Hi, we want a driverless pallet stacker in the catalogue. Our dealers sell to small factories and warehouses where one driver spends half the shift on the same trip from goods-in to the rack. I expect about 150 a year. It has to take 1,400 kg with the load centre 600 mm from the fork heel and lift it 3,300 mm, a full lift in no more than 35 seconds. The pallets are 1,200 x 1,000, entered from the 1,200 side. They have two openings 100 mm high, reaching from 75 to 425 mm either side of the middle, and no boards across underneath.

Customers' doors and goods lifts limit it to 2,050 mm long, 1,100 wide, 2,600 high with the forks down, and 1,200 kg with its battery. It should turn within a radius of 1.6 m and do 1 m/s loaded on the level. Floors are dry indoor concrete with dips and joints up to 5 mm. It must work a normal six-hour shift, waits included, on one charge from the 24 V chargers that customers already have. People walk in the same aisles, so it has to pass ISO 3691-4. If it dies with a load up, a dealer's fitter must be able to bring the load down and push the truck away.

Works cost should stay under €24,000, bought parts included. We're steel fabricators with a small machine shop. Our mill takes 600 mm and our lathe one metre between centres, so plan for that. There are two assemblers, and I don't want tooling that 150 trucks a year can't pay for.

# The design

X runs toward the fork tips from the rear face of the body. Heights are from the floor with the forks down.

**Decisions**

1. **Put the load between the wheels.** A counterbalanced truck within the limits has 2,050 − 1,070 = 980 mm of body behind its forks. Even with the front axle right at the heel, the load tips it with 1,400 x 600 = 840,000 kg mm. A 1,200 kg truck with its mass mid-body holds 1,200 x 490 = 588,000. Support legs therefore run under the forks. The rated load acts at x = 860, and the load rollers' pivot is at 882.

2. **Share the pallet's opening between leg and fork.**
   - Each fork is an upside-down channel that drops over its leg. The legs lie from 22 to 72, the fork's skin from 78 to 86, and the opening ends at 100.
   - Legs outside the pallet would have to straddle 1,200 mm, which breaks the 1,100 width.
   - Across one fork: a leg of 120, two gaps of 7, two strips of 15 and two flanks of 8 make 180.
   - The forks are 1,070 long. Heel blocks stop the pallet 56 in front of the heel, so its far edge is at 1,056.
   - At the heel each fork takes 700 x 9.81 x 0.6 = 4.1 kN m. The 8 mm channel with its 15 x 40 strips sees about 74 MPa on top and 113 MPa at its lower edge. It is S355.

3. **Fold a 3.3 m lift into a 2.6 m truck.** Fixed rails would have to stand over 3.3 m. Three stages would fit, but add rails, bearings and chains that the height doesn't call for. Two stages with rails up to 2,260 do it. The inner mast rises 1,650, and leaf chains over its sheaves lift the carriage twice as far.

4. **Lift with two slim cylinders outside the rails.**
   - They leave the space between the rails to carriage and chains.
   - Force: 2 x (1,400 + 150) x 9.81, plus 1.5 kN for the inner mast, is 32 kN; with friction about 36 kN.
   - Two bores of 40 have 2,513 mm², so that is 143 bar. The relief valve starts to open at 157 bar (39.5 kN) and is set to 175.
   - Each 32 mm rod stands 1,676 out of its gland. With pinned ends it buckles at about 38 kN and carries 18. Piston and gland hold its lower end, but the barrel bends with it above its clamp. Taken as one column on foot, clamp and top plate, the two buckle at about 50 kN, 2.8 times the load. This counts the rod's top end as pinned, though it is screwed flat to the plate.
   - At 58 mm/s the lift takes 1,650 / 58 = 28 s and 8.7 l/min. That is 2.1 kW of oil power from a 3 kW unit.

5. **Give the mast what the offset load asks.** The chains pull at x = 30 and the load hangs at 860. With carriage rollers 425 apart, 13.7 x 830 / 425 = 27 kN goes into each level, or 13.4 kN per bearing. Combined bearings run in 125 x 40 x 14 channels, and shims set their side rollers to the welded width. Each chain carries 7.6 kN and breaks at 66.

6. **Close a box at the legs' roots.** Each pair of rollers presses on its leg with about 8.4 kN. Where the leg narrows to 120 x 50, 680 mm away, this gives 8,400 x 680 / 50,000 = 114 MPa. Bulkhead, deck and root wall form a box that takes the moment out to the side walls. A whole leg doesn't fit the 600 mm mill, so the roller box is a separate 265 mm piece, welded on.

7. **Drive and steer with one sprung wheel.** Two differential wheels would turn the truck about their own axle and drag the fixed load rollers sideways. One wheel that steers 90 degrees each way turns it about the rollers. Casters and rollers already define the floor plane, so the drive wheel rides on four springs, 8 mm down and 10 up.

| Axis | Needed | Available |
|---|---|---|
| Traction | 2,400 kg x 9.81 x 0.02 x 0.115 m = 54 N m | 125 N m rated; grip 0.6 x 4 kN x 0.115 m = 276 |
| Steering | 0.6 x 4.9 kN x 0.0375 m = 110 N m | 200 N m rated |
| Lift | 36 kN | 39.5 kN |

   The steering servo works through 50 x 80/18 = 222 to 1. The traction motor doesn't turn with the wheel, so its cables don't twist.

8. **Let the controls cover what the chassis can't.** One safety scanner looks ahead, above a pressure-sensitive edge. The cost aim spoke against a second one on the fork side, so forks-first travel is held to 0.3 m/s. That can still hit someone: a second scanner must watch that side, and its view past legs and load has to be worked out. With the full load raised, the casters lift at an estimated 0.63 m/s², while the brake gives about 1.0. Above 1,500 mm of fork height the truck therefore creeps at 0.1 m/s and normally stops on a ramp of 0.3 m/s². A sudden brake still can't tip it: 0.1 m/s raises the mass centre by 0.5 mm at most, and about 2.9 m up it must rise 2,900 x (0.63 / 9.81)² / 2 = 6.

9. **Carry lithium, not lead.** Six hours at a mean of 600 W is 3.6 kWh. A 24 V, 200 Ah lithium iron phosphate battery holds 4.8 kWh in 69 kg; lead at 35 Wh/kg would weigh about 140.

**How each family is made**

- Chassis and mast plates: S355, laser or plasma cut, then welded. Posts need parallel seats, so the deck is spot-faced after welding, through a guide plate with four bushes.
- Rails: rolled channel, sawn and drilled. Foot blocks, pads, cleats and lugs: sawn bar.
- Forks, bridge, clamp brackets, door and battery tray: laser-cut and bent. Skirt and head shell are rolled, each from one blank.
- Drive plate: laser-cut. All pilots are bored in one set-up, and its 544 mm fits the mill.
- Cylinders: honed tube and chromed bar. Both exceed the metre lathe, so tools piloted in the bore cut the barrel's mouth, and the rod's sawn end sits in a deep socket in the piston.
- Axles, posts, sleeves, sheaves, glands and anchors: turned. The steering pinion is hobbed and hardened.
- Cover: 4.2 mm ABS, vacuum formed with drafted walls and soft radii. An injection mould of this size isn't paid back at 150 a year.
- Bumper rail: bent aluminium C-section. Bezel: laser-cut aluminium.

**What is bought**

Wheel gearbox, motors, slewing ring, hydraulic unit, battery, casters, load rollers, mast bearings, chains, scanners and controllers.

**Lines that must follow the forks**

- A drag chain runs over a pulley beside one sheave to the carriage. Its sprung end takes up 65 mm as the lift chains wear.
- DN6 hoses run from a manifold to burst valves in the cylinder ports, bent no tighter than 75 mm.
- Panel leads hang in loops, so the cover can stand in front of the truck while plugged in.

**Assembly and service**

1. Weld, straighten and paint the frames; fit bogies and casters.
2. Lower the complete drive unit and screw its posts to the deck.
3. Stand the outer mast on its split feet, bolt it to the bulkhead, and dowel it once plumb.
4. Fit the cylinders, lower in the inner mast with its carriage and the chains hung on it, then anchor the chains at the bridge.
5. Fit head, door, electrics tray and controls; slide the battery in from the side; fit the cover.

The battery comes out through the side door. The drive unit comes out only after the tray.

**Check against the brief**

- 1,400 kg to 3,300 mm: the lift force isn't shown yet. 39.5 kN against 36 leaves under a tenth, and about 4 of the 36 is estimated friction. That must be measured on the first truck; above 7.5 kN the relief setting or the bores must grow. Fatigue of the welds at fork heels and leg roots is still to be worked out. Stability with the load raised is to be tested.
- Full lift in 35 s: met, 28 s.
- Pallet: met. The forks are 86 high and lie 150 to 330 mm from the middle. Narrower 1,200 x 800 pallets and closed-bottom pallets are excluded.
- Length 2,050: met, 1,846 from safety edge to fork tips. Width 1,100: met, 998 over the safety edge.
- Height 2,600: met, 2,320 over the navigation scanner.
- 1,200 kg: to be tested. The sums assume 1,000 kg, and the first truck is to be weighed.
- Turning radius 1.6 m: met, 882 + 516 = 1,398 mm.
- 1 m/s loaded: met on torque; the gearing allows 1.28.
- 5 mm floor faults: gentle dips are met, since the drive wheel can drop 8 mm and the legs clear the floor by 22. Sharp edges are missed from standstill and to be tested at speed: to climb 5 mm from standstill, two loaded rollers of 85 mm need about 2 x 4.2 x 0.53 = 4.5 kN, and the wheel's grip is 2.4 kN. The vehicle controller therefore backs it off 300 mm and, forks low, takes a run: at 0.3 m/s it has 2,400 x 0.3² / 2 = 108 J, and the climb takes 8,400 x 0.005 = 42. Above 1,500 mm of fork height it only creeps, with 2,400 x 0.1² / 2 = 12 J. Whether that and the wheel's push take it over an edge at the rack is to be tested.
- Six hours with waits: met by calculation, 3.6 kWh of 4.8. That holds for a new battery. One aged to 80 % has 3.8, too little to spare over an estimated mean of 600 W. The mean must be measured before release, and a higher one calls for a bigger battery. Work without pauses empties the battery in about four hours.
- Customers' 24 V chargers: to be tested. The voltage fits, but each charger must offer a lithium charging curve and take the truck's 175 A plug. The buyer must say which models are in use; one without that curve means another battery or charger.
- ISO 3691-4: missed while the fork-side scanner is missing, then to be tested. The slow travel at height is the other weak spot.
- Dead truck: lowering is met, by a knob on the valve with the cover off. Pushing is to be tested: a lever frees the brake, but a wheel left crosswise would still block the truck. The steering servo's motor shaft therefore ends in a 10 mm hexagon on top, for a socket on a flexible shaft. Turning the wheel takes 110 / 222 = 0.5 N m there, plus the gears' friction, and 222 / 4 = 56 turns for 90 degrees. The brake's lead crosses above the hexagon and is pushed aside.
- €24,000: not costed. Plate weldments, the formed cover and catalogue drive parts serve it; the second safety scanner adds to it. Parts, hours and tooling must be priced before release.
- Two assemblers: not shown. 150 a year is about three trucks a week, so the hours for one must be added up from the assembly steps.
- Shop limits: met for legs and cylinders, by the separate roller box and the piloted barrel tools. Met at the deck by the guide plate: the post seats are faced in the welded chassis, which is too long for the 600 mm mill. The plate's bushes stand 125 x 470 apart, so it fits the mill and they are bored in one set-up. A magnetic drill turns the cutter through a universal joint, so that only the bush guides it. With 0.02 mm of play in a bush 80 long the cutter leans 0.02 / 80 = 0.25 mrad, and a post may lean 1.

**Open points**

- The model still lacks the fork-side scanner, which holds up its release.
- The run at edges is still to be tested. The truck isn't released without that either.
- Also due before release: the mean power measured, and parts, hours and tooling priced.

design.py (build123d, millimetres) builds the pieces and their assembly, and ends with product, the parts list, where each made piece names the folder of its shop programs. Its other words: bodies: what moves as one, the first standing still; joins: how the copies of a body hold; joints: a tree, each at 0 in the pose drawn; stops: copies that meet at the end of a range; couples: gears, screws, belts and cables; rolls: how it runs on the floor; springs: their two ends; cables: drawn only; order: each copy with the way it comes from, and how far; show: about six seconds of the product at work; along: threaded on before the wire is fixed; carries: the load of its use; yearly: how many are made in a year; spec: the ratings, loads, sizes and flows of such a product; drives: what moves each axis; tools: tool points with their payload; unit: two parts of one bought reducer or screw; tolerances: datums, sizes and fits that matter, by piece. Part 1 of 5:

FILE: design.py
"""Driverless pallet stacker: 1,400 kg, two-stage mast, 3,300 lift.

x runs to the fork tips from the rear face of the body; the door is on the -y side.
The forks are 660 over, for pallets of 1,200 x 1,000. Heights are those of the lowered truck; the assembly stands fully raised.
"""
import math
from collections import namedtuple
from functools import cache

from build123d import *


SIDES = (-1, 1)
CUT = Mode.SUBTRACT
PITCH = {3: 0.5, 4: 0.7, 5: 0.8, 6: 1, 8: 1.25, 10: 1.5, 12: 1.75, 16: 2}
CLEAR = {3: 3.4, 4: 4.5, 5: 5.5, 6: 6.6, 8: 9, 10: 11, 12: 13.5, 16: 17.5}
WAY = {"+x": (1, 0, 0), "-x": (-1, 0, 0), "+y": (0, 1, 0), "-y": (0, -1, 0), "+z": (0, 0, 1), "-z": (0, 0, -1)}

# Chassis
BODY_HALF, SKIRT_NOSE, NOSE_R, CORNER_R, SHELL_T = 455, -472, 1300, 100, 8
INNER_HALF = BODY_HALF - SHELL_T
SKIRT_Z, DECK_Z, DECK_T = 30, 215, 20
WALL_X, WALL_TOP = -290, 1078
BULKHEAD_T, BULKHEAD_TOP = 10, 1276
ROOT_WALL_X, LEG_GUSSET_Y, JACK_PAD = (-130, -118), 260, (40, 20)
LEG_Y, LEG_W, LEG_Z, LEG_X, LEG_ROOT_Y = 240, 120, (22, 72), (ROOT_WALL_X[1], 1005), 337
ROLLER_BOX_X, LEAD_IN = 740, (4, 6)  # the roller box is welded on, since the mill can't take a whole leg; the lead-in guides carriage and forks down over the legs
BOGIE_X, BOGIE_ARM, BOGIE_ROCK, ROLLER_D, ROLLER_W, AXLE_D = 882, 55, 5, 85, 70, 20
ROLLER_SHIM, ROCKER_T, ROCKER_H, ROCKER_BUSH_D, AXLE_END_D, ROCKER_STOP = 2, 10, 40, 23, 16, 28
ROCKER_Y = ROLLER_W / 2 + ROLLER_SHIM
ROLLER_GAP, POCKET_L, POCKET_R = 2 * (ROCKER_Y + ROCKER_T + 1), 2 * BOGIE_ARM + ROLLER_D + 14, 11
PIVOT_LOCK_Y = (ROLLER_GAP + LEG_W) / 4
CROSS_X = (-20, 175)  # it ends short of the fork tip sensors' cables, which come down with the carriage
LEDGE_W, LEDGE_T, LEDGE_TOPS = 60, 20, (369, 985)
CLEAT_W, CLEAT_T, CLEAT_Y, SHELF_CLEAT_X, WALL_CLEAT_Z, CLEAT_HOLES = 40, 20, 422, -135, 1010, (-25, 25)
DOOR_POST_X, DOOR_POST_T, DOOR_POST_TOP = (-288, -228), 15, 1070
CASTER_X, CASTER_Y, CASTER_D, CASTER_TRAIL = -255, 325, 150, 40
CASTER_HOLES = [(a * 40, b * 52.5) for a in SIDES for b in SIDES]  # 105 x 80 caster plate
HOSE_Z, MAST_CABLE_Z, MAST_CABLE_Y, HOME_SWITCH_Z = 240, 1150, 272, 168
DECK_CABLE_HOLES = [(-60, -60), (-60, 60), (-395, 170), (-75, -400)]
HEIGHT_CABLE_HOLE, HEIGHT_PLUG_Z, EDGE_CABLE_HOLE, LEDGE_CABLE_YS = (60, 89), 83, (-75, 44), (260, 310)
SLING_Y, SLING_Z = 350, 1240  # holes for two shackles
BUMPER_Z, BUMPER_DEPTH, RAIL_DEPTH, END_CAP_L = (30, 58), 44, 10, 15  # the edge leads the scanner and its visor by 18
RAIL_T, RAIL_WALL, RAIL_LIP, RAIL_MOUTH, END_CAP_TONGUE, END_CAP_SCREW_Y = 4, 3, 2, 14, 10, 432

# Door, charging plug and floor scanner
DOOR_X, DOOR_Z, DOOR_T, DOOR_GAP = -196, (367, 959), 3, 1.5
HINGE_ZS, HINGE_W, HINGE_H, HINGE_T = (459, 767, 867), 40, 50, 8
HINGE_X, HINGE_Y, HINGE_HOLE_X, HINGE_HOLE_Z = DOOR_X + DOOR_GAP / 2, -BODY_HALF - HINGE_T, 12.5, 15
GRILLE_X, GRILLE_Z, GRILLE_PITCH, GRILLE_SLOTS = -98, 809, 20, (28, 55, 84, 106, 84, 55, 28)
LATCH_Y, LATCH_Z, LATCH_PIN_X, LATCH_THROW, KEEPER_Z = -418, 750, 16, 20, (672, 688)
LATCH_HOLES = [(LATCH_Y + s * 9, LATCH_Z + s * 28) for s in SIDES]
PLUG_X, PLUG_Z, PLUG_SIZE = -139, 248, (55, 80, 26)  # SBX175 housing
PLUG_Y = -BODY_HALF + 4 + PLUG_SIZE[1] / 2
PLUG_HOLES = [(dx, 15) for dx in (-14, 14)]
SCANNER_X, SCANNER_Z, SCANNER_W, SCANNER_H, VISOR_TOP = -438, 98, 60, 79, 183
SCANNER_HOLES, VISOR_HOLES = [(s * 22, SCANNER_Z + 24) for s in SIDES], [(-455, s * 20) for s in SIDES]
SCANNER_LEAD = (SCANNER_X - 11, SCANNER_Z + 8)

# Cover and panel
COVER_T, COVER_Z, COVER_TOP, COVER_HALF, COVER_NOSE = 4.2, 216, 1279, 465, -477
COVER_NOSE_R, COVER_CORNER_R, COVER_EDGE_R, RIDGE_X, RIDGE_R, SLOPE, DRAFT = 1305, 105, 36, -175, 60, 40, 1
CUTOUT_X, CUTOUT_Z, CUTOUT_R, HEM_R = -275, 1063, 40, 16
GROOVE_Z, GROOVE_H, GROOVE_DEPTH, GROOVE_FLANK = 324, 12, 2.5, 18  # soft flanks for the hot sheet
RECESS, RECESS_DEPTH, WINDOW, WINDOW_R, BEZEL_T = (404, 198), 19, (372, 172), 8, 3
RECESS_FOOT_R, RECESS_LIP_R, RECESS_WALL = 8, 18, SLOPE - 2  # its lower wall leaves the tool with 2 degrees of draft
SLOPE_NORMAL = Vector(-1, 0, 0).rotate(Axis.Y, 90 - SLOPE)
PANEL = Plane((RIDGE_X, 0, COVER_TOP), (0, -1, 0), SLOPE_NORMAL).location * Pos(0, -183, -RECESS_DEPTH)
SCREEN_U, SCREEN, BUTTON_U, STOP_V, RESET_V, KEY_V = -42, (246, 144), 140, -60, 5, 66
BEZEL_HOLES = [(a * 194, b * 60) for a in SIDES for b in SIDES]
SCREEN_HOLES = [(SCREEN_U + a * 131, b * 70) for a in SIDES for b in SIDES]
BLOCK, HOOD_BLOCK_Y, HOOD_SCREW_Z, NOSE_BLOCK_ANGLE = 40, 395, 1255, 11

# Drive unit, about the steering axis
STEER_X, WHEEL_D, WHEEL_W, DECK_HOLE_D = -285, 230, 75, 300
WHEEL_Z = WHEEL_D / 2
PLATE_Z, PLATE_T, DROP, RISE = 315, 20, 8, 10
PLATE_TOP = PLATE_Z + PLATE_T
POSTS = [(x, s * 235) for x in (-80, 45) for s in SIDES]
POST_D, POST_PLAY, POST_FOOT_D, POST_FOOT_H, POST_FLATS, SPOT_FACE = 30, 0.1, 46, 12, 41, 1  # the play lets a post lean 1 mrad in its two bushes
SLEEVE_D, SLEEVE_THREAD, SLEEVE_BORE, SLEEVE_FLANGE, BUSH_D, BUSH_L, SPRING_SEAT_D, SLEEVE_FACE_D = 46, 45, 32, 4, 34, 30, 60, 63
SPRING_D, SPRING_WIRE, SPRING_COILS, SPRING_FREE, SPRING_LENGTH = 57, 7, 8, 130, 98  # 0.78 kN each: the wheel carries 4 kN, and 3.2 at full drop, and leaves the rest to the casters
POST_TOP = PLATE_TOP + SLEEVE_FLANGE + SPRING_LENGTH
MODULE, RING_TEETH, PINION_TEETH, BACKLASH, RING_Z, PINION_Z = 3, 80, 18, 0.2, (280, 311), (283, 311)
PINION_Y = MODULE * (RING_TEETH + PINION_TEETH) / 2
SERVO_SHAFT_D, KEY_W, KEYWAY_TO, SERVO_PILOT_D, MOTOR_PILOT_D, FLANGE_T = 20, 6, 12.8, 62, 100, 12
LAYSHAFT_Y, HELICAL_RATIO, BEVEL_RATIO, GEAR_CASE_Z, GEAR_CASE_R = 80, 4, 7, (235, 268), 70
LIMIT_R, LIMIT_ANGLE, LIMIT_GAP, STOP_R, STOP_ANGLE, STOP_D, STOP_L = 137, 26, 5.5, 140, 39, 28, 85  # the switches trip at 93 degrees, the stops meet at 97

# Mast
STROKE, MAST_X, CHANNEL_W, CHANNEL_H, CHANNEL_T = 1650, 102.5, 125, 40, 14
MAST_FRONT, MAST_REAR = MAST_X - CHANNEL_W / 2, MAST_X + CHANNEL_W / 2
OUTER_Y, STAGE_STEP = 292, 44
INNER_Y, CARRIAGE_Y = OUTER_Y - STAGE_STEP, OUTER_Y - 2 * STAGE_STEP
INNER_Z, MAST_TOP, TOP_PLATE_T, TIE_T, TIE_H = 90, 2260, 30, 15, 90
INNER_ROLLER_ZS, CARRIAGE_ROLLER_ZS, MAST_ROLLER_D, SPIGOT_D = (140, 540), (125, 550), CHANNEL_W - 2 * CHANNEL_T - 0.4, 24
STUB_D, STUB_SPIGOT_D, STUB_SHIM, SIDE_ROLLER_D, SIDE_ROLLER_W, SIDE_PLAY = 60, 40, 2.5, 24, 18, 0.3  # shims of 0 to 5 set each side roller to its web
FOOT_H, FOOT_GAP, TRUNNION_D, FOOT_BOLT_Y, FOOT_BOLT_XS = 70, 5, 35, 316, (-42, 42)
TRUNNION_Z = LEG_Z[1] + FOOT_H / 2
PAD_Z, PAD_H, PAD_HOLES, PAD_PINS, PAD_PIN_D, PAD_PIN_L = 1060, 136, (-50, 50), (-17, 17), 16, 50  # the dowels bottom on the rail
PAD_Y = OUTER_Y - CHANNEL_H / 2
BRIDGE_X, BRIDGE_END, BRIDGE_Z, BRIDGE_T, BRIDGE_R, ANCHOR_PLATE_T = -128, 85, (1968, 2093), 12, 33, 20
CHAIN_Y, CHAIN_PITCH, CHAIN_H, CHAIN_LINKS, DRAG_Y, DRAG_D, DRAG_R = 190, 15.875, 15, 4, -146, 18, 58
CHAIN_PLATE, CHAIN_W = 2.4, 22  # leaf chain LH1044 to ISO 4347, laced 4 x 4
SHEAVE_X, SHEAVE_Z, SHEAVE_R, SHEAVE_W, SHEAVE_AXLE_D, PULLEY_W = -32, 2168, 62, 36, 30, 35.6
CHEEK_Y, CHEEK_T, CHAIN_KEEPER = 212, 25, 20
GUIDE_D, GUIDE_W, GUIDE_COLLAR, GUIDE_SHANK, GUIDE_STUD, GUIDE_LUG_H = 35, 18, 0.8, 15, 32, 70  # cam follower KR35
GUIDE_X, GUIDE_Y, GUIDE_Z = MAST_FRONT - GUIDE_D / 2 - 0.2, OUTER_Y - CHANNEL_H, BRIDGE_Z[0] + ANCHOR_PLATE_T + GUIDE_LUG_H / 2
ANCHOR_STUD, ANCHOR_PIN_Z, ANCHOR_HEAD_D, ANCHOR_HEAD_H, COTTER_Z = 140, 33, 28, 41, -130
ANCHOR_FINGER, ANCHOR_SLOT, ANCHOR_SLOT_Z = 4.4, 5.4, 23  # each slot takes a pair of plates
FIXED_ANCHOR_Z, MOVING_ANCHOR_Z = 2055, 330  # with new chains of 131 pitches; the nuts draw the anchors on the bridge down as the chains wear
HEAD_CABLE_X, HEAD_CABLE_Y, CLIP_ZS = -86, 100, (1450, 1835)
SLEEVING_D, SLEEVING_PITCH, SLEEVING_X, SLEEVING_Y, SLEEVING_Z = 21, 8, 27.5, -268, (1200, 1856)  # corrugated conduit on the near rail
TAKE_UP_D, TAKE_UP_BORE, TAKE_UP_H, TAKE_UP_SLACK, TAKE_UP_TRAVEL = 38, 32, 115, 8, 65  # it follows the lift chains to their 3 % of wear
TAKE_UP_SPRING_D, TAKE_UP_WIRE, TAKE_UP_COILS, TAKE_UP_FREE = 30, 1.8, 8, 125  # 19 to 58 N

# Lift cylinders
CYLINDER_X, CYLINDER_Y, BARREL_D, BORE_D, ROD_D = 110, 330, 50, 40, 32
SEAT_Z, SEAT_T, PORT_Z, ELBOW_X, BARREL_Z, GLAND_H = 350, 25, 382, 52, (403, 2190), 44
GLAND_Z = BARREL_Z[1]
SEAT_X, SEAT_GUSSET_T = (CYLINDER_X - 40, MAST_REAR), 10
GLAND_THREAD, GLAND_LENGTH, GLAND_NOSE, ROD_BUSH_D, ROD_BUSH_L, FOOT_PIN_D = 45, 20, 48, 36, 30, 16
PISTON_H, PISTON_SINK, ROD_SOCKET, SEAL_LIP_D, SEAL_GROOVE, BAND_GROOVE = 70, 14, 30, 31.5, (30, 8, 16.5), (37, 28, 43)
PORT_FACE, PORT_FLAT, BLEED_X, BLEED_Z = 22, 27, 9, 393
PISTON_Z = GLAND_Z - GLAND_NOSE - STROKE - PISTON_H
ROD_Z = PISTON_Z + PISTON_H - ROD_SOCKET
CLAMP_Z, CLAMP_T, CLAMP_GAP, CLAMP_SCREW_L, U_BOLT_HALF = 1840, 8, 10, 35, 28

# Carriage and forks
HEEL_X, BAR_T, BAR_TOP, LEG_CLEARANCE, ROLLER_PLATE_T = 260, 50, 290, 7, 20
FORK_L, FORK_W, FORK_Z, FORK_T, FORK_R, TIP_L, TIP_T, TIP_RISE = 1070, 180, (26, 86), 8, 10, 160, 6, 12
FORK_HALF = LEG_Y + FORK_W / 2
FORK_SLOT_X, FORK_SLOT_W, STRIP_T, STRIP_H, TIP_SENSOR_Z = (765, 1015), 84, 15, 40, 58
STOP_X, HEEL_Z, HEEL_T = 316, (106, 194), 20  # a pallet is stopped by the heel blocks
HEEL_GUSSET_L, HEEL_GUSSET_W, HEEL_GUSSET_H, HEEL_GUSSET_TOE = 50, 150, 10, 2
HOOP_W, HOOP_T, HOOP_Z = 50, 10, (94, 485)
LUG_Z, LUG_W, LUG_EAR, LUG_BOLT_XS, LUG_PIN_XS, LUG_PIN_D = (235, 275), 26, 13, (102, 142), (72, 172), 16
FLAP_PIVOT, FLAP_LEAN, FLAP_SLOPE, FLAP_FOOT, FLAP_T, FLAP_BRACKET_T = (306, 209), 30, 96, 106, 3, 6
FLAP_SWING = FLAP_LEAN  # it folds flat between the heel blocks; its switch trips at 14 degrees, 23 before them
FLAP_STOP, FLAP_CHEEK_T, FLAP_GAP, FLAP_PIN_L, FLAP_TAB_T = (305, 152), 4, 4, 50, 5  # the pins reach 15 past the cheeks
FLAP_WASHER = 1.6  # washers are added or left out until the flap has about 1 of play a side
FLAP_BRACKET_HOLES = [(291, 169), (270, 120)]
FLAP_SWITCH, FLAP_SPRING, SWITCH_L, FLAP_SWITCH_X, SPRING_POCKET = (-25, 185), (25, 156), 62, 311, 10
CONDUIT_X, CONDUIT_Y, CONDUIT_D = (330, 1160), 169, 8
JUNCTION_X, JUNCTION_Z, WIRE_X, WIRE_Y, WIRE_EYE_Z = 132, 380, 190, 60, 215
JUNCTION_HOLES = [(JUNCTION_X, JUNCTION_Z + s * 62) for s in SIDES]
DRAW_WIRE_HOLES = [(WIRE_X - 30, WIRE_Y + s * 38) for s in SIDES]

# Head
HEAD_HALF, HEAD_NOSE, HEAD_Z, HEAD_T, HEAD_BROW_Z, HEAD_FLOOR_Z, HEAD_BACK_T = 177, -298, (1965, 2290), 3, 2160, 2170, 4
HEAD_BOLTS = [(s * 125, z) for s in SIDES for z in (2012, 2068)]
CRADLE_Z, CRADLE_SCREW, NAV_X = 2208, (-178, 2239), -200
NAV_HOLES = [(NAV_X + a * 35, b * 35) for a in SIDES for b in SIDES]
SPOT_XY, BEACON_XY, HEAD_FLOOR_HOLE = (-245, 0), (-225, -122), (NAV_X + 15, HEAD_CABLE_Y)

# Battery bay and electrics
TRAY_X, TRAY_T, TRAY_HALF, TRAY_TOP, SHELF_END = -205, 5, 436, 1050, -75
BATTERY_X, BATTERY_Y, BATTERY_H, BATTERY_HANDLE_YS = (-190, -18), (-385, 205), 420, (-130, 150)
BATTERY_FOOT, BATTERY_FOOT_T, WELD_NUT_H, BATTERY_HOLES = 28, 4, 6.5, [(x, BATTERY_Y[0] - 12) for x in (-170, -115)]
BATTERY_LEAD_HOLES = [(-250, 885), (-205, 885)]
RUNNER_XS, RUNNER_W, RUNNER_T = [*(x for x, _ in BATTERY_HOLES), -40], 20, 3
BATTERY_Z = LEDGE_TOPS[0] + RUNNER_T
BATTERY_STOP = (BATTERY_HANDLE_YS[0] + 20, BATTERY_Z + BATTERY_H + 16)  # this screw meets the far handle when the battery is 250 out
PUMP_Y, PUMP_Z, PUMP_HOLE_YS = 285, 777, (-41, 41)  # two M10, 82 apart
MANIFOLD_X, MANIFOLD_SIZE, HOSE_TAIL, HOSE_R, SENSOR_L = -110, 50, 50, 75, 50  # least bend radius of compact hose DN6, EN 857
MANIFOLD_HOLES = [(s * 17, s * 17) for s in SIDES]
FAN_YZ, FAN_SLOTS, FAN_HOLES = (160, 1000), (48, 70, 76, 70, 48), [(a * 35.75, b * 35.75) for a in SIDES for b in SIDES]  # 80 mm fan
BOARD_YZ, BOARD_SIZE, BOARD_T, BOARD_SPACER = (-310, 560), (130, 90), 1.6, 10
BOARD_HOLES = [(a * (BOARD_SIZE[0] / 2 - 5), b * (BOARD_SIZE[1] / 2 - 5)) for a in SIDES for b in SIDES]
BOARD_PLUGS = {"supply": (-44, 36), "bus": (40, 36), **{name: (18 * k - 45, -36) for k, name in enumerate(("brake", "valve", "pump", "fan", "spot", "lamp"))}}
SPEAKER_XY, SPEAKER_H, SPEAKER_MOUTH, SPEAKER_HOLES = (-352, -345), 45, 54, [(0, s * 43) for s in SIDES]
CONTROL_X, CONTROL_T, CONTROL_HALF, CONTROL_Z = -25, 4, 245, (995, 1255)
CONTROL_HOLES = [(s * 233, z) for s in SIDES for z in (1112, 1243)]
EAR_T, SOCKET_H = 3, 12
Unit = namedtuple("Unit", "x y z size screw sockets")  # back face, centre, (width, height, depth), screw size, sockets (across, up, diameter)


def row(count, pitch, up, d):
    return [((k - (count - 1) / 2) * pitch, up, d) for k in range(count)]


ON_PLATE = CONTROL_X - CONTROL_T
UNITS = {
    "Traction drive": Unit(TRAY_X, 20, 870, (140, 170, 55), 5, row(3, 40, -62, 18) + row(2, 60, 62, 18) + row(3, 36, 0, 14)),
    "Steering drive": Unit(TRAY_X, -140, 780, (90, 130, 45), 5, row(3, 30, -45, 14) + row(2, 36, 45, 12) + row(1, 0, 0, 12)),
    "Line contactor": Unit(TRAY_X, -140, 985, (90, 80, 65), 5, row(2, 56, 22, 18) + row(1, 0, -6, 18) + row(2, 60, -26, 12)),
    "Fuse block": Unit(TRAY_X, -310, 985, (120, 50, 35), 5, row(3, 40, 8, 18) + [(u, -15, 9) for u in (20, -20, -44)]),
    "Negative bar": Unit(TRAY_X, -315, 690, (140, 50, 25), 5, row(4, 36, 10, 18) + row(2, 36, -14, 10)),
    "Converter": Unit(TRAY_X, -325, 800, (110, 90, 40), 4, row(3, 30, -28, 10) + row(4, 26, 28, 12)),
    "Navigation computer": Unit(ON_PLATE, 112, 1185, (180, 110, 55), 4, row(3, 45, -25, 14)),
    "Vehicle controller": Unit(ON_PLATE, -112, 1185, (180, 110, 45), 4, row(6, 28, -30, 12) + row(2, 64, 20, 16)),
    "Safety controller": Unit(ON_PLATE, -145, 1050, (150, 80, 60), 4, row(6, 24, -20, 11) + row(6, 24, 20, 11) + row(7, 20, 0, 13)),
    "Network switch": Unit(ON_PLATE, 0, 1050, (60, 80, 40), 4, row(2, 28, -25, 14) + row(2, 28, 25, 14) + row(1, 0, 0, 10)),
    "Radio": Unit(ON_PLATE, 92, 1050, (50, 80, 35), 4, row(1, 0, -15, 14)),
}


# ---- Features that many pieces share

def at(x, y, z, way="+z"):
    """A place whose own z points the given way."""
    return Plane((x, y, z), x_dir=(0, 1, 0) if way[1] == "x" else (1, 0, 0), z_dir=WAY[way]).location


def outward(side):
    return "+y" if side > 0 else "-y"


def point(axis, along, place):
    """The point at a place, given in the two other coordinates, along an axis."""
    k = "xyz".index(axis)
    return (*place[:k], along, *place[k:])


def circle_of(diameter, count, start=0):
    return [tuple(Vector(diameter / 2, 0).rotate(Axis.Z, start + 360 * k / count))[:2] for k in range(count)]


def about(middle, size):
    return middle - size / 2, middle + size / 2


def block(xs, ys, zs, mode=Mode.ADD):
    with Locations(tuple(min(span) for span in (xs, ys, zs))):
        Box(*(abs(b - a) for a, b in (xs, ys, zs)), align=Align.MIN, mode=mode)


def rounds(d, axis, span, places=((0, 0),), mode=Mode.ADD):
    with Locations(*(at(*point(axis, sum(span) / 2, place), "+" + axis) for place in places)):
        Cylinder(d / 2, abs(span[1] - span[0]), mode=mode)


def holes(d, axis, span, places=((0, 0),)):
    rounds(d, axis, span, places, CUT)


def tapped(d, axis, span, places=((0, 0),)):
    """Blind threads from span[0] to span[1], drilled two and a half pitches deeper."""
    holes(d, axis, span, places)
    holes(round(d - PITCH[d] + 0.01, 1), axis, (span[1], span[1] + math.copysign(2.5 * PITCH[d], span[1] - span[0])), places)


def sunk(d, places, depth):
    """Clearance holes, countersunk for ISO 10642."""
    with Locations(*places):
        CounterSinkHole(CLEAR[d] / 2, 1.12 * d, depth, 90)


def outline(points, plane=Plane.XY, radius=0):
    with BuildSketch(plane) as sketch:
        clockwise = sum(a[0] * b[1] - b[0] * a[1] for a, b in zip(points, [*points[1:], points[0]])) < 0
        Polygon(*(points[::-1] if clockwise else points), align=None)
        if radius:
            fillet(sketch.vertices(), radius)
    return sketch.sketch


def mirrored(points):
    """Closes half an outline about its first axis."""
    return [*points, *((u, -v) for u, v in reversed(points))]


def across(y):
    """The x-z plane at y; extrusions from it run toward -y."""
    return Plane.XZ.offset(-y)


Turned = namedtuple("Turned", "outside inside grooves", defaults=((), ()))  # (diameter, z) with z rising; grooves (diameter, from, to)


def turn(shape, plane=Plane.XZ):
    inside = shape.inside or [(0, shape.outside[0][1]), (0, shape.outside[-1][1])]
    revolve(outline([(d / 2, z) for d, z in (*shape.outside, *reversed(inside))], plane), Axis(plane.origin, plane.y_dir))
    for d, z0, z1 in shape.grooves:
        revolve(outline([(d / 2, z0), (d, z0), (d, z1), (d / 2, z1)], plane), Axis(plane.origin, plane.y_dir), mode=CUT)


@cache
def ring(bore, outside, width):
    with BuildPart() as part:
        rounds(outside, "z", (0, width))
        holes(bore, "z", (0, width))
    return part.part


# Bent sheet: a centre line of straights and bends (inside radius, angle to the left) in a plane
Strip = namedtuple("Strip", "plane start heading t steps")


def folded(plane, points, t, radius):
    legs = [Vector(b) - Vector(a) for a, b in zip(points, points[1:])]
    angles = [math.degrees(math.atan2(a.cross(b).Z, a.dot(b))) for a, b in zip(legs, legs[1:])]
    setback = [0, *((radius + t / 2) * math.tan(math.radians(abs(a) / 2)) for a in angles), 0]
    steps = []
    for k, leg in enumerate(legs):
        steps += [leg.length - setback[k] - setback[k + 1], *((radius, a) for a in angles[k:k + 1])]
    return Strip(plane, points[0], math.degrees(math.atan2(legs[0].Y, legs[0].X)), t, steps)


def nose_strip(half, nose, back, big, small, t, flat):
    """A U in plan by its outside: two sides, two corners and a bowed nose, with short flats between the arcs."""
    bow = math.asin((half - small) / math.hypot(big - small, flat)) - math.atan2(flat, big - small)
    side = back - (nose + big - (big - small) * math.cos(bow) + flat * math.sin(bow))
    corner = (small - t, 90 - math.degrees(bow))
    return Strip(Plane.XY, (back, half - t / 2), 180, t, [side, corner, flat, (big - t, 2 * math.degrees(bow)), flat, corner, side])


def skirt_strip(proud, t, back=0):
    return nose_strip(BODY_HALF + proud, SKIRT_NOSE - proud, back, NOSE_R + proud, CORNER_R + proud, t, 10)


def station(path, index, share, left=0):
    """Point and heading, a share of the way through a step and so far to the left of the centre line."""
    here, way = Vector(path.start), Vector(1, 0).rotate(Axis.Z, path.heading)
    for k, step in enumerate(path.steps[:index + 1]):
        part = share if k == index else 1
        if isinstance(step, tuple):
            arm = way.rotate(Axis.Z, -90) * math.copysign(step[0] + path.t / 2, step[1])
            here, way = here - arm + arm.rotate(Axis.Z, step[1] * part), way.rotate(Axis.Z, step[1] * part)
        else:
            here += way * (step * part)
    return here + way.rotate(Axis.Z, 90) * left, way


def strip(path, level=0, side=0):
    """The section of a bent strip; with side (1 left, -1 right), the area that this face of it encloses."""
    with BuildSketch(path.plane.offset(level)) as sketch:
        with BuildLine():
            ends = []
            for left in ([side * path.t / 2] if side else about(0, path.t)):
                for k, step in enumerate(path.steps):
                    a, middle, b = (station(path, k, share, left)[0] for share in (0, 0.5, 1))
                    ThreePointArc(a, middle, b) if isinstance(step, tuple) else Line(a, b)
                ends.append((station(path, 0, 0, left)[0], b))
            for a, b in (ends if side else zip(*ends)):
                Line(a, b)
        make_face()
    return sketch.sketch


def bend(path, span, mode=Mode.ADD):
    extrude(strip(path, span[0]), span[1] - span[0], dir=path.plane.z_dir, mode=mode)


def plate(sketch, thickness, way, mode=Mode.ADD):
    extrude(sketch, thickness, dir=WAY[way], mode=mode)


def gear(teeth, root_radius=0):
    """Involute teeth of 20 degrees; a tooth is centred on the x axis."""
    pitch, pressure = MODULE * teeth / 2, math.radians(20)
    base, tip, root = pitch * math.cos(pressure), pitch + MODULE, pitch - 1.25 * MODULE
    involute = lambda a: math.tan(a) - a
    half = lambda r: math.degrees((math.pi * MODULE - BACKLASH) / (4 * pitch) + involute(pressure) - involute(math.acos(min(base / r, 1))))
    radii = [max(base, root) + (tip - max(base, root)) * share for share in (0, 0.15, 0.4, 0.7, 1)]
    with BuildSketch() as sketch:
        with BuildLine():
            for k in range(teeth):
                spot = lambda r, angle: Vector(r, 0).rotate(Axis.Z, 360 * k / teeth + angle)
                for s in SIDES:
                    Spline(*(spot(r, s * half(r)) for r in radii))
                    if base > root:
                        Line(spot(root, s * half(base)), spot(base, s * half(base)))
                ThreePointArc(spot(tip, -half(tip)), spot(tip, 0), spot(tip, half(tip)))
                ThreePointArc(spot(root, half(radii[0])), spot(root, 180 / teeth), spot(root, 360 / teeth - half(radii[0])))
        make_face()
        if root_radius:
            fillet(sketch.vertices().filter_by(lambda v: math.hypot(v.X, v.Y) < root + 0.01), root_radius)
    return sketch.sketch


def hexagon(flats, span):
    with BuildSketch(Plane.XY.offset(span[0])) as sketch:
        RegularPolygon(flats / 2, 6, major_radius=False)
    plate(sketch.sketch, span[1] - span[0], "+z")


def rounded(size, radius, plane=Plane.XY, centre=(0, 0)):
    with BuildSketch(plane) as sketch:
        with Locations(centre):
            RectangleRounded(*size, radius)
    return sketch.sketch


def slot(length, width, plane, centre, rotation=0):
    with BuildSketch(plane) as sketch:
        with Locations(centre):
            SlotOverall(length, width, rotation=rotation)
    return sketch.sketch


# ---- Chassis

SHELL = skirt_strip(0, SHELL_T)
BUMPER_RAIL, BUMPER_MID = skirt_strip(RAIL_T, RAIL_T), sum(BUMPER_Z) / 2
BUMPER_SCREWS = [Plane(spot + Vector(0, 0, BUMPER_MID), (0, 0, 1), way.rotate(Axis.Z, -90)).location
                 for spot, way in (station(BUMPER_RAIL, k, share, -RAIL_T / 2) for k, share in ((0, 0.35), (0, 0.85), (3, 0.1), (3, 0.38), (3, 0.62), (3, 0.9), (6, 0.15), (6, 0.65)))]
NOSE_BLOCKS = [Pos(COVER_NOSE + COVER_NOSE_R, 0, DECK_Z) * Rot(0, 0, s * NOSE_BLOCK_ANGLE) * Pos(COVER_T + BLOCK / 2 + 0.16 - COVER_NOSE_R, 0, 0) for s in SIDES]
NOSE_BLOCK_HOLE = 4
NOSE_STUDS = [tuple((place * Pos(NOSE_BLOCK_HOLE, 0, 0)).position)[:2] for place in NOSE_BLOCKS]
CASTER_BOLTS = [(CASTER_X + x, s * CASTER_Y + y) for s in SIDES for x, y in CASTER_HOLES]
POST_PLACES, POST_Z, POST_SEAT_D = [(STEER_X + x, y) for x, y in POSTS], DECK_Z - SPOT_FACE, POST_FOOT_D + 4
MANIFOLD_BOLTS = [(MANIFOLD_X + x, CYLINDER_Y + y) for x, y in MANIFOLD_HOLES]
SPEAKER_BOLTS = [(SPEAKER_XY[0] + x, SPEAKER_XY[1] + y) for x, y in SPEAKER_HOLES]
PAD_BOLTS, PAD_DOWELS = ([(s * PAD_Y, PAD_Z + dz) for s in SIDES for dz in heights] for heights in (PAD_HOLES, PAD_PINS))
SLING_HOLES, END_CAP_SCREWS = ([(s * y, z) for s in SIDES] for y, z in ((SLING_Y, SLING_Z), (END_CAP_SCREW_Y, BUMPER_MID)))
BULKHEAD_GROMMETS = [(s * y, z) for y, z in ((CYLINDER_Y, HOSE_Z + 3), (MAST_CABLE_Y, MAST_CABLE_Z)) for s in SIDES] + [HEIGHT_CABLE_HOLE]
GROMMET_HOLE = 26


def hinge_holes(side):
    return [(HINGE_X + side * HINGE_HOLE_X, z + s * HINGE_HOLE_Z) for z in HINGE_ZS for s in SIDES]


def make_chassis_shell():
    """Skirt and both side walls, rolled from one blank."""
    near = (-BODY_HALF, -INNER_HALF)
    with BuildPart() as part:
        bend(SHELL, (SKIRT_Z, WALL_TOP))
        block((SKIRT_NOSE - 1, WALL_X), about(0, 2 * BODY_HALF), (DECK_Z, WALL_TOP), CUT)
        block((DOOR_X, 0), near, DOOR_Z, CUT)
        plate(rounded((64, 38), 4, across(-INNER_HALF), (PLUG_X, PLUG_Z + 19)), SHELL_T, "-y", CUT)
        block((SKIRT_NOSE - 1, SCANNER_X), about(0, SCANNER_W + 6), (SCANNER_Z - 6, DECK_Z - DECK_T + 1), CUT)
        holes(CLEAR[5], "y", near, hinge_holes(-1))
        holes(10, "y", near, [EDGE_CABLE_HOLE])
        with Locations(*BUMPER_SCREWS):
            Hole(2, RAIL_T + SHELL_T + 1)
    return part.part


def make_bulkhead():
    span, hood = (-BULKHEAD_T, 0), COVER_HALF - COVER_T - 2
    with BuildPart() as part:
        block(span, about(0, 2 * INNER_HALF), (SKIRT_Z, WALL_TOP))
        block(span, about(0, 2 * hood), (WALL_TOP, BULKHEAD_TOP))
        fillet(part.edges().filter_by(Axis.X).group_by(Axis.Z)[-1], COVER_EDGE_R - COVER_T)
        block(span, (-INNER_HALF, DOOR_T - BODY_HALF), (DOOR_Z[0] + 3, DOOR_Z[1] - 3))  # the door shuts on this edge
        block(span, about(0, 2 * LEG_ROOT_Y), (SKIRT_Z, LEG_Z[1]), CUT)
        holes(GROMMET_HOLE, "x", span, BULKHEAD_GROMMETS + SLING_HOLES)
        holes(CLEAR[16], "x", span, PAD_BOLTS)
        holes(PAD_PIN_D, "x", span, PAD_DOWELS)
        holes(CLEAR[8], "x", span, [(s * HOOD_BLOCK_Y, HOOD_SCREW_Z) for s in SIDES])
        holes(12, "x", span, [(0, HOME_SWITCH_Z)])
        holes(10, "x", span, [BATTERY_STOP])
        holes(6, "x", span, CONTROL_HOLES)
        holes(5, "x", span, LATCH_HOLES + END_CAP_SCREWS)
    return part.part


def make_deck():
    span = (DECK_Z - DECK_T, DECK_Z)
    with BuildPart() as part:
        plate(strip(skirt_strip(0, SHELL_T, -BULKHEAD_T), span[0], 1), DECK_T, "+z")
        holes(DECK_HOLE_D, "z", span, [(STEER_X, 0)])
        holes(GROMMET_HOLE, "z", span, DECK_CABLE_HOLES)
        holes(CLEAR[16], "z", span, POST_PLACES)  # the posts are screwed down while they stand in their bushes
        holes(POST_SEAT_D, "z", (POST_Z, DECK_Z), POST_PLACES)  # spot-faced after welding through one guide plate, so that the posts stand parallel
        holes(10, "z", span, CASTER_BOLTS + NOSE_STUDS)
        holes(CLEAR[6], "z", span, VISOR_HOLES)
        holes(SPEAKER_MOUTH, "z", span, [SPEAKER_XY])
        holes(6, "z", span, MANIFOLD_BOLTS + SPEAKER_BOLTS)
    return part.part


def leg(side):
    """A support leg about its own centre line, widened outward under the mast foot."""
    half, root = LEG_W / 2, LEG_ROOT_Y - LEG_Y
    points = [(LEG_X[0], -half), (ROLLER_BOX_X, -half), (ROLLER_BOX_X, half), (MAST_REAR + root - half, half), (MAST_REAR, root), (LEG_X[0], root)]
    with BuildPart() as part:
        plate(outline([(x, side * y) for x, y in points], Plane.XY.offset(LEG_Z[0])), LEG_Z[1] - LEG_Z[0], "+z")
        tapped(12, "z", (LEG_Z[1], LEG_Z[1] - 28), [(MAST_X + dx, side * (FOOT_BOLT_Y - LEG_Y)) for dx in FOOT_BOLT_XS])
    return part.part


def make_roller_box():
    """The tip of a leg. Its pocket is milled, since the walls are the bogie's thrust faces."""
    span = about(0, LEG_W)
    with BuildPart() as part:
        block((ROLLER_BOX_X, LEG_X[1]), span, LEG_Z)
        fillet(part.edges().filter_by(Axis.Z).group_by(Axis.X)[-1], 25)
        plate(rounded((POCKET_L, ROLLER_GAP), POCKET_R, centre=(BOGIE_X, 0)), LEG_Z[1], "+z", CUT)
        holes(AXLE_D, "y", span, [(BOGIE_X, ROLLER_D / 2)])
        holes(6, "z", (ROLLER_D / 2, LEG_Z[1]), [(BOGIE_X, s * PIVOT_LOCK_Y) for s in SIDES])
        holes(8, "y", span, [(BOGIE_X - ROCKER_STOP, ROLLER_D / 2)])
    return part.part


def make_near_leg():
    return leg(-1)


def make_far_leg():
    return leg(1)


def make_cross_member():
    with BuildPart() as part:
        block(CROSS_X, about(0, 2 * LEG_Y - LEG_W), LEG_Z)
        tapped(6, "z", (LEG_Z[1], LEG_Z[1] - 12), DRAW_WIRE_HOLES)
    return part.part


def make_leg_gusset():
    with BuildPart() as part:
        block((ROOT_WALL_X[1], -BULKHEAD_T), about(0, 20), (LEG_Z[1], DECK_Z - DECK_T))
    return part.part


def make_root_wall():
    """With deck and bulkhead it forms a box that takes the legs' moment out to the side walls."""
    with BuildPart() as part:
        block(ROOT_WALL_X, about(0, 2 * INNER_HALF), (SKIRT_Z, DECK_Z - DECK_T))
    return part.part


def make_jack_pad():
    """Ties a leg to its side wall, and takes a toe jack pushed in under the bulkhead."""
    with BuildPart() as part:
        block((-BULKHEAD_T - JACK_PAD[0], -BULKHEAD_T), about(0, INNER_HALF - LEG_ROOT_Y), (SKIRT_Z, SKIRT_Z + JACK_PAD[1]))
    return part.part


def make_sling_plug():
    return turned(Turned([(GROMMET_HOLE + 4, -2), (GROMMET_HOLE + 6, 0), (GROMMET_HOLE, 0), (GROMMET_HOLE, BULKHEAD_T), (GROMMET_HOLE + 2.5, BULKHEAD_T), (GROMMET_HOLE - 2, BULKHEAD_T + 3)]))


def make_ledge():
    """Stiffens the bulkhead; the lower one also carries the battery."""
    with BuildPart() as part:
        block((-LEDGE_W, 0), about(0, 2 * INNER_HALF), (-LEDGE_T, 0))
        holes(GROMMET_HOLE, "z", (-LEDGE_T, 0), [(-LEDGE_W / 2, y) for y in LEDGE_CABLE_YS])
    return part.part


def cleat(hole):
    with BuildPart() as part:
        block(about(0, 80), (0, CLEAT_W), (-CLEAT_T, 0))
        holes(hole, "z", (-CLEAT_T, 0), [(x, INNER_HALF - CLEAT_Y) for x in CLEAT_HOLES])
    return part.part


def make_cleat():
    return cleat(6)


def make_wall_cleat():
    return cleat(CLEAR[6])


def make_door_post():
    """Carries the pull of the mast past the door opening."""
    with BuildPart() as part:
        block(DOOR_POST_X, (-INNER_HALF, DOOR_POST_T - INNER_HALF), (DECK_Z, DOOR_POST_TOP))
    return part.part


def make_plug_bracket():
    with BuildPart() as part:
        block(about(0, 70), (-INNER_HALF - PLUG_Y, PLUG_SIZE[1] / 2), (-SHELL_T, 0))
        holes(6, "z", (-SHELL_T, 0), PLUG_HOLES)
    return part.part


VISOR = folded(Plane.XZ, [(SCANNER_X - SCANNER_W, VISOR_TOP - 1.5), (SCANNER_X + 1.5, VISOR_TOP - 1.5), (SCANNER_X + 1.5, SCANNER_Z + 12)], 3, 3)


def make_scanner_visor():
    with BuildPart() as part:
        bend(VISOR, about(0, SCANNER_W + 4))
        fillet(part.edges().filter_by(Axis.Z).group_by(Axis.X)[0], 10)
        holes(CLEAR[4], "x", (SCANNER_X, SCANNER_X + VISOR.t), SCANNER_HOLES)
    return part.part


def make_visor_seat():
    span = (VISOR_TOP, DECK_Z - DECK_T)
    with BuildPart() as part:
        block((SKIRT_NOSE, SKIRT_NOSE + 25), about(0, SCANNER_W + 4), span)
        holes(6, "z", span, VISOR_HOLES)
    return part.part


def make_floor_scanner():
    with BuildPart() as part:
        plate(rounded((SCANNER_W, SCANNER_W), 5, Plane.XY.offset(SCANNER_Z), (SCANNER_X - SCANNER_W / 2, 0)), 36, "+z")
        holes(4, "x", (SCANNER_X, SCANNER_X - 8), SCANNER_HOLES)
        rounds(9, "y", (0, SCANNER_W / 2 + 2), [SCANNER_LEAD])
        front = Plane.YZ.offset(SCANNER_X - SCANNER_W)
        plate(rounded((40, 26), 3, front, (0, SCANNER_Z + 18)), 0.8, "+x", CUT)  # front panel, with its two lamps and its button
        rounds(4, "x", (front.origin.X, front.origin.X + 1), [(s * 13, SCANNER_Z + 25) for s in SIDES])
        rounds(9, "x", (front.origin.X, front.origin.X + 1), [(0, SCANNER_Z + 13)])
        rounds(7, "z", (SCANNER_Z - 4, SCANNER_Z), [(front.origin.X + 12, s * 18) for s in SIDES])  # screws of its base
    return part.part


def make_floor_scanner_window():
    with BuildPart() as part:
        turn(Turned([(56, 36), (56, 40), (52, 42), (46, SCANNER_H - 6), (50, SCANNER_H - 5), (50, SCANNER_H)]))
    return part.part


RAIL_ROOM = BUMPER_Z[1] - BUMPER_Z[0] - 2 * RAIL_WALL


def make_bumper_rail():
    """A C-section, bent round the skirt."""
    with BuildPart() as part:
        bend(skirt_strip(RAIL_DEPTH, RAIL_DEPTH), BUMPER_Z)
        bend(skirt_strip(RAIL_DEPTH - RAIL_LIP, RAIL_DEPTH - RAIL_LIP - RAIL_T, 1), about(BUMPER_MID, RAIL_ROOM), CUT)
        bend(skirt_strip(RAIL_DEPTH + 1, RAIL_LIP + 2, 1), about(BUMPER_MID, RAIL_MOUTH), CUT)
        sunk(4, BUMPER_SCREWS, RAIL_T + 1)
        holes(10, "y", (-BODY_HALF - RAIL_T, -BODY_HALF), [EDGE_CABLE_HOLE])
    return part.part


EDGE_H, EDGE_R, EDGE_FOOT = BUMPER_Z[1] - BUMPER_Z[0] - 2, 11, (RAIL_DEPTH - RAIL_LIP - RAIL_T - 0.2, RAIL_MOUTH + 4)


def make_safety_edge():
    """Its foot is pressed in behind the lips of the rail, and peels out again to free the rail's screws."""
    body = skirt_strip(BUMPER_DEPTH, BUMPER_DEPTH - RAIL_DEPTH)
    with BuildPart() as part:
        bend(body, about(BUMPER_MID, EDGE_H))
        inside = strip(body, BUMPER_MID, 1)
        fillet([e for e in part.edges() if abs(e.tangent_at(0.5).Z) < 0.1 and inside.distance_to(e.position_at(0.5)) > EDGE_H and e.center().X < -1], EDGE_R)
        bend(skirt_strip(RAIL_DEPTH, RAIL_LIP, -END_CAP_TONGUE), about(BUMPER_MID, RAIL_MOUTH - 0.2))
        bend(skirt_strip(RAIL_DEPTH - RAIL_LIP, EDGE_FOOT[0], -END_CAP_TONGUE), about(BUMPER_MID, EDGE_FOOT[1]))
    return part.part


def make_edge_end_cap():
    """About the rail's end, y outboard; it is turned over for the other side. Its tongue sits in the rail."""
    lug = END_CAP_SCREW_Y - BODY_HALF
    with BuildPart() as part:
        block((0, END_CAP_L), (lug - 10, BUMPER_DEPTH), about(0, EDGE_H))
        fillet([e for e in part.faces().sort_by(Axis.Y)[-1].edges() if e.center().X > 1], EDGE_R)
        block((0.2 - END_CAP_TONGUE, 0), (RAIL_T + 0.4, RAIL_DEPTH - RAIL_LIP - 0.4), about(0, RAIL_ROOM - 1))
        holes(CLEAR[5], "x", (0, END_CAP_L), [(lug, 0)])
        holes(10, "x", (END_CAP_L - 7, END_CAP_L), [(lug, 0)])
    return part.part


def make_charging_plug():
    width, length, height = PLUG_SIZE
    with BuildPart() as part:
        plate(rounded((width, height), 3, across(length / 2), (0, height / 2)), length, "-y")
        for s in SIDES:
            plate(rounded((22, 18), 2, across(-length / 2), (s * 13, height / 2)), 25, "+y", CUT)
            block(about(s * 13, 13), (6 - length / 2, 25 - length / 2), about(height / 2, 4))
        block(about(0, 2.4), (-length / 2, 12 - length / 2), about(height / 2, 12), CUT)  # pilot contacts
        holes(CLEAR[6], "z", (0, height), PLUG_HOLES)
    return part.part


# ---- Load rollers and casters

AXLE_END = [(AXLE_D - 0.02, ROCKER_Y), (AXLE_END_D + 0.04, ROCKER_Y), (AXLE_END_D + 0.04, ROCKER_Y + ROCKER_T - 1.5), (AXLE_END_D - 1, ROCKER_Y + ROCKER_T - 0.5)]
ROLLER_AXLE = Turned([*((d, -z) for d, z in reversed(AXLE_END)), *AXLE_END])
PIVOT_END = [(AXLE_D - 0.02, LEG_W / 2 - 1), (AXLE_D - 2, LEG_W / 2)]
PIVOT_GROOVES = [(17, *about(s * PIVOT_LOCK_Y, 6.6)) for s in SIDES]  # for the lock screws
BOGIE_PIVOT = Turned([*((d, -z) for d, z in reversed(PIVOT_END)), *PIVOT_END], (), PIVOT_GROOVES)


def turned(shape):
    with BuildPart() as part:
        turn(shape)
    return part.part


def make_roller_axle():
    return turned(ROLLER_AXLE)


def make_bogie_pivot():
    return turned(BOGIE_PIVOT)


def make_rocker():
    """Two of them carry a pair of load rollers and share the leg's load between the two."""
    span = about(0, ROCKER_T)
    with BuildPart() as part:
        plate(slot(2 * BOGIE_ARM + ROCKER_H, ROCKER_H, Plane.XY.offset(span[0]), (0, 0)), ROCKER_T, "+z")
        holes(ROCKER_BUSH_D, "z", span)
        holes(AXLE_END_D, "z", span, [(s * BOGIE_ARM, 0) for s in SIDES])
        holes(13, "z", span, [(-ROCKER_STOP, 0)])  # a screw in the roller box ends the rocking
    return part.part

def make_load_roller_hub():
    half, seat = ROLLER_W / 2, 46.99
    return turned(Turned([(62, -half), (62, half)], [(seat, -half), (seat, 14 - half), (41, 14 - half), (41, half - 14), (seat, half - 14), (seat, half)]))


def tyre(d, bore, width, edge):
    with BuildPart() as part:
        rounds(d, "z", about(0, width))
        fillet(part.edges().filter_by(GeomType.CIRCLE), edge)
        holes(bore, "z", about(0, width))
    return part.part


def make_load_roller_tyre():
    return tyre(ROLLER_D, 62, ROLLER_W, 3)


@cache
def circlip(groove, width, lug, thickness):
    """DIN 471, as it sits in its groove."""
    span, eyes = (0, thickness), [(groove / 2 + lug / 2 - 0.2, s * (lug / 2 + 1)) for s in SIDES]
    with BuildPart() as part:
        rounds(groove + 1.5 * width, "z", span, [(-width / 4, 0)])
        rounds(lug + 1, "z", span, eyes)
        holes(groove, "z", span)
        holes(2, "z", span, eyes)
        block((0, groove), about(0, 2), span, CUT)
    return part.part


CASTER_TOP = DECK_Z - DECK_T


def make_caster_plate():
    with BuildPart() as part:
        plate(rounded((110, 135), 12, Plane.XY.offset(CASTER_TOP)), 8, "-z")
        holes(CLEAR[10], "z", (CASTER_TOP - 8, CASTER_TOP), CASTER_HOLES)
        rounds(24, "z", (CASTER_TOP - 30, CASTER_TOP - 8))
        rounds(36, "z", (CASTER_TOP - 35, CASTER_TOP - 30))
    return part.part


def make_caster_fork():
    crown, axle = (CASTER_TOP - 29.95, CASTER_TOP - 8.05), (CASTER_TRAIL, CASTER_D / 2)
    with BuildPart() as part:
        rounds(84, "z", crown)
        for y in (33, -27):
            plate(outline([(-30, crown[0] + 8), (30, crown[0] + 8), (axle[0] + 20, axle[1] + 5), (axle[0] + 14, axle[1] - 18), (axle[0] - 16, axle[1] - 18)], across(y), 5), 6, "-y")
        rounds(20, "y", about(0, 74), [axle])
        for s in SIDES:
            rounds(30, "y", (s * 25.1, s * 27), [axle])
        holes(24.1, "z", crown)
    return part.part


def make_caster_wheel():
    return tyre(CASTER_D, 20.1, 50, 8)


# ---- Drive unit

RING_BOLTS, MOTOR_BOLTS, WHEEL_BOLTS = circle_of(136, 6), circle_of(170, 4, 45), circle_of(80, 5, 90)
GEARBOX_BOLTS = [tuple(Vector(102, 0).rotate(Axis.Z, a))[:2] for a in (28, 152, 208, 250, 290, 332)]
SERVO_BOLTS = circle_of(100, 4, 45)
LIMIT_SWITCHES, STEERING_STOPS = ([(s * r * math.cos(math.radians(a)), -r * math.sin(math.radians(a))) for s in SIDES] for r, a in ((LIMIT_R, LIMIT_ANGLE), (STOP_R, STOP_ANGLE)))
DRIVE_PLATE_BORES = [(MOTOR_PILOT_D, [(0, 0)]), (SERVO_PILOT_D, [(0, s * PINION_Y) for s in SIDES]), (SLEEVE_D, POSTS)]
POST_H, SLEEVE_FOOT, SLEEVE_TOP = POST_TOP - POST_Z, POST_Z + POST_FOOT_H + DROP - PLATE_Z, POST_TOP - RISE - PLATE_Z
GUIDE_POST = Turned([(POST_FOOT_D - 1, 0), (POST_FOOT_D, 0.5), (POST_FOOT_D, POST_FOOT_H), (POST_D - POST_PLAY, POST_FOOT_H), (POST_D - POST_PLAY, POST_H - 2), (POST_D - 2, POST_H)])
SLEEVE_SEAT, SLEEVE_SHANK, SLEEVE_THREAD_Z, LOCK_NUT = PLATE_T - SPOT_FACE, 41, (-14, 4), (65, 10)  # lock nut KM9
GUIDE_SLEEVE = Turned([(SLEEVE_SHANK - 1, SLEEVE_FOOT), (SLEEVE_SHANK, SLEEVE_FOOT + 0.5), (SLEEVE_SHANK, SLEEVE_THREAD_Z[0] - 2), (SLEEVE_THREAD, SLEEVE_THREAD_Z[0]), (SLEEVE_THREAD, SLEEVE_THREAD_Z[1]),
                       (SLEEVE_D - 0.03, SLEEVE_THREAD_Z[1] + 1), (SLEEVE_D - 0.03, SLEEVE_SEAT), (SPRING_SEAT_D, SLEEVE_SEAT),
                       (SPRING_SEAT_D, PLATE_T + SLEEVE_FLANGE), (SLEEVE_SHANK, PLATE_T + SLEEVE_FLANGE), (SLEEVE_SHANK, SLEEVE_TOP - 0.5), (SLEEVE_SHANK - 1, SLEEVE_TOP)],
                      [(BUSH_D + 1, SLEEVE_FOOT), (BUSH_D, SLEEVE_FOOT + 1), (BUSH_D, SLEEVE_FOOT + BUSH_L + 1), (SLEEVE_BORE, SLEEVE_FOOT + BUSH_L + 1),
                       (SLEEVE_BORE, SLEEVE_TOP - BUSH_L - 1), (BUSH_D, SLEEVE_TOP - BUSH_L - 1), (BUSH_D, SLEEVE_TOP - 1), (BUSH_D + 1, SLEEVE_TOP)],
                      [(SLEEVE_THREAD - 2.3, SLEEVE_THREAD_Z[1] - 3, SLEEVE_THREAD_Z[1])])
SPRING_CAP = Turned([(SPRING_SEAT_D, 0), (SPRING_SEAT_D, 7), (SPRING_SEAT_D - 2, 8)], [(CLEAR[12], 0), (CLEAR[12], 8)])
PINION_BLANK = Turned([(MODULE * (PINION_TEETH + 2), 0), (MODULE * (PINION_TEETH + 2), PINION_Z[1] - PINION_Z[0])],
                      [(SERVO_SHAFT_D, 0), (SERVO_SHAFT_D, PINION_Z[1] - PINION_Z[0] - 0.5), (SERVO_SHAFT_D + 1, PINION_Z[1] - PINION_Z[0])])
MOTOR_TOP, BRAKE_TOP, MOTOR_ENCODER_TOP, SERVO_TOP = 590, 640, 675, 590
MOTOR_TERMINALS, TERMINAL_Z = [(-85, y) for y in (-26, 0, 26)], 585


def make_drive_plate():
    span = (PLATE_Z, PLATE_TOP)
    with BuildPart() as part:
        plate(outline(mirrored([(152, 95), (80, 190), (80, 272), (-112, 272), (-152, 95)]), Plane.XY.offset(PLATE_Z), 25), PLATE_T, "+z")
        for d, places in DRIVE_PLATE_BORES:
            holes(d, "z", span, places)
        holes(SLEEVE_FACE_D, "z", (PLATE_TOP - SPOT_FACE, PLATE_TOP), POSTS)  # faced and bored after the stops are welded in
        holes(8, "z", span, RING_BOLTS + MOTOR_BOLTS)
        holes(6, "z", span, [(x, y + s * PINION_Y) for s in SIDES for x, y in SERVO_BOLTS])
        holes(12, "z", span, LIMIT_SWITCHES)
        holes(STOP_D + 0.3, "z", span, STEERING_STOPS)
    return part.part


def make_steering_stop():
    with BuildPart() as part:
        rounds(STOP_D, "z", (0, STOP_L))
    return part.part


def make_guide_post():
    with BuildPart() as part:
        turn(GUIDE_POST)
        for s in SIDES:  # flats for a spanner
            block((s * POST_FLATS / 2, s * POST_FOOT_D), about(0, POST_FOOT_D), (0, POST_FOOT_H), CUT)
        tapped(16, "z", (0, 31))
        tapped(12, "z", (POST_H, POST_H - 45))  # the long screw draws the spring down
    return part.part


def make_guide_sleeve():
    """A lined bush in each end; they stand far apart so that the tyre's pull can't cock them. A lock nut draws its flange onto the plate."""
    return turned(GUIDE_SLEEVE)


def make_sleeve_nut():
    outside, height = LOCK_NUT
    with BuildPart() as part:
        turn(Turned([(56, 0), (outside, 2.5), (outside, height)], [(SLEEVE_THREAD, 0), (SLEEVE_THREAD, height)]))
        with PolarLocations(outside / 2, 4):
            Box(5, 6, 2 * height, mode=CUT)
    return part.part


@cache
def lined_bush(shaft, seat, length):
    """Wrapped steel bush with a PTFE lining, ISO 3547."""
    return ring(shaft + 0.06, seat + 0.06, length)


def make_drive_spring():
    return ring(SPRING_D - 2 * SPRING_WIRE, SPRING_D, SPRING_LENGTH)


def make_spring_cap():
    return turned(SPRING_CAP)


def make_slewing_inner_ring():
    with BuildPart() as part:
        turn(Turned([(168, 284), (168, 291), (178, 296), (168, 301), (168, PLATE_Z), (MOTOR_PILOT_D - 0.1, PLATE_Z), (MOTOR_PILOT_D - 0.1, PLATE_Z + 4)], [(84, 284), (84, PLATE_Z + 4)]))
        holes(CLEAR[8], "z", (284, PLATE_Z), RING_BOLTS)
        holes(15, "z", (284, 293), RING_BOLTS)
    return part.part


def make_slewing_gear_ring():
    with BuildPart() as part:
        plate(Plane.XY.offset(RING_Z[0]) * gear(RING_TEETH), RING_Z[1] - RING_Z[0], "+z")
        revolve(outline([(0, RING_Z[0]), (84.05, RING_Z[0]), (84.05, 291), (89.05, 296), (84.05, 301), (84.05, RING_Z[1]), (0, RING_Z[1])], Plane.XZ), Axis.Z, mode=CUT)
        holes(8, "z", (RING_Z[0], RING_Z[0] + 20), GEARBOX_BOLTS)
    return part.part


def make_gearbox_housing():
    axle, lay = [(0, WHEEL_Z)], [(0, LAYSHAFT_Y)]
    with BuildPart() as part:
        rounds(160, "y", (42, 100), axle)
        rounds(110, "y", (100, 122), axle)
        rounds(70, "z", (WHEEL_Z + 50, GEAR_CASE_Z[0]), lay)
        rounds(2 * GEAR_CASE_R, "z", GEAR_CASE_Z, lay)
        rounds(70, "z", GEAR_CASE_Z)
        rounds(224, "z", (GEAR_CASE_Z[1], RING_Z[0]))
        rounds(168, "z", (RING_Z[0], RING_Z[0] + 3))  # pilot in the gear ring
        holes(146, "y", (64, 94), axle)
        holes(68, "y", (42, 112), axle)
        holes(20.1, "z", (WHEEL_Z + 50, 242), lay)
        holes(132, "z", (241.9, 262.1), lay)
        holes(36, "z", (241.9, 262.1))
        holes(28.1, "z", (262, RING_Z[0] + 3))
        holes(CLEAR[8], "z", (GEAR_CASE_Z[1], RING_Z[0]), GEARBOX_BOLTS)
    return part.part


def make_gearbox_input():
    with BuildPart() as part:
        rounds(2 * LAYSHAFT_Y / (1 + HELICAL_RATIO) - 0.5, "z", (242, 262))  # helical pinion at its pitch circle
        rounds(28, "z", (262, 305))
        block(about(0, 14), about(0, 14), (280, 305), CUT)
    return part.part


def make_gearbox_layshaft():
    with BuildPart() as part:
        rounds(2 * LAYSHAFT_Y * HELICAL_RATIO / (1 + HELICAL_RATIO) - 0.5, "z", (242, 262))  # helical wheel at its pitch circle
        turn(Turned([(14, WHEEL_Z + 49), (20, WHEEL_Z + 70), (20, 242)]))
    return part.part


def make_gearbox_output():
    """Wheel shaft with its flange and crown wheel, along its own z."""
    with BuildPart() as part:
        turn(Turned([(50, 13), (50, 25), (110, 25), (110, 40), (39.9, 40), (39.9, 64.1), (140, 64.1), (140, 69.5), (98, 72.5), (39.9, 72.5), (39.9, 111.9)]))
        holes(10, "z", (25, 40), WHEEL_BOLTS)
    return part.part


def make_wheel_hub():
    half = WHEEL_W / 2
    with BuildPart() as part:
        turn(Turned([(180, -half), (180, half)], [(156, -half), (150, 13), (50.05, 13), (50.05, 25), (150, 25), (156, half)]))
        holes(CLEAR[10], "z", (13, 25), WHEEL_BOLTS)
    return part.part
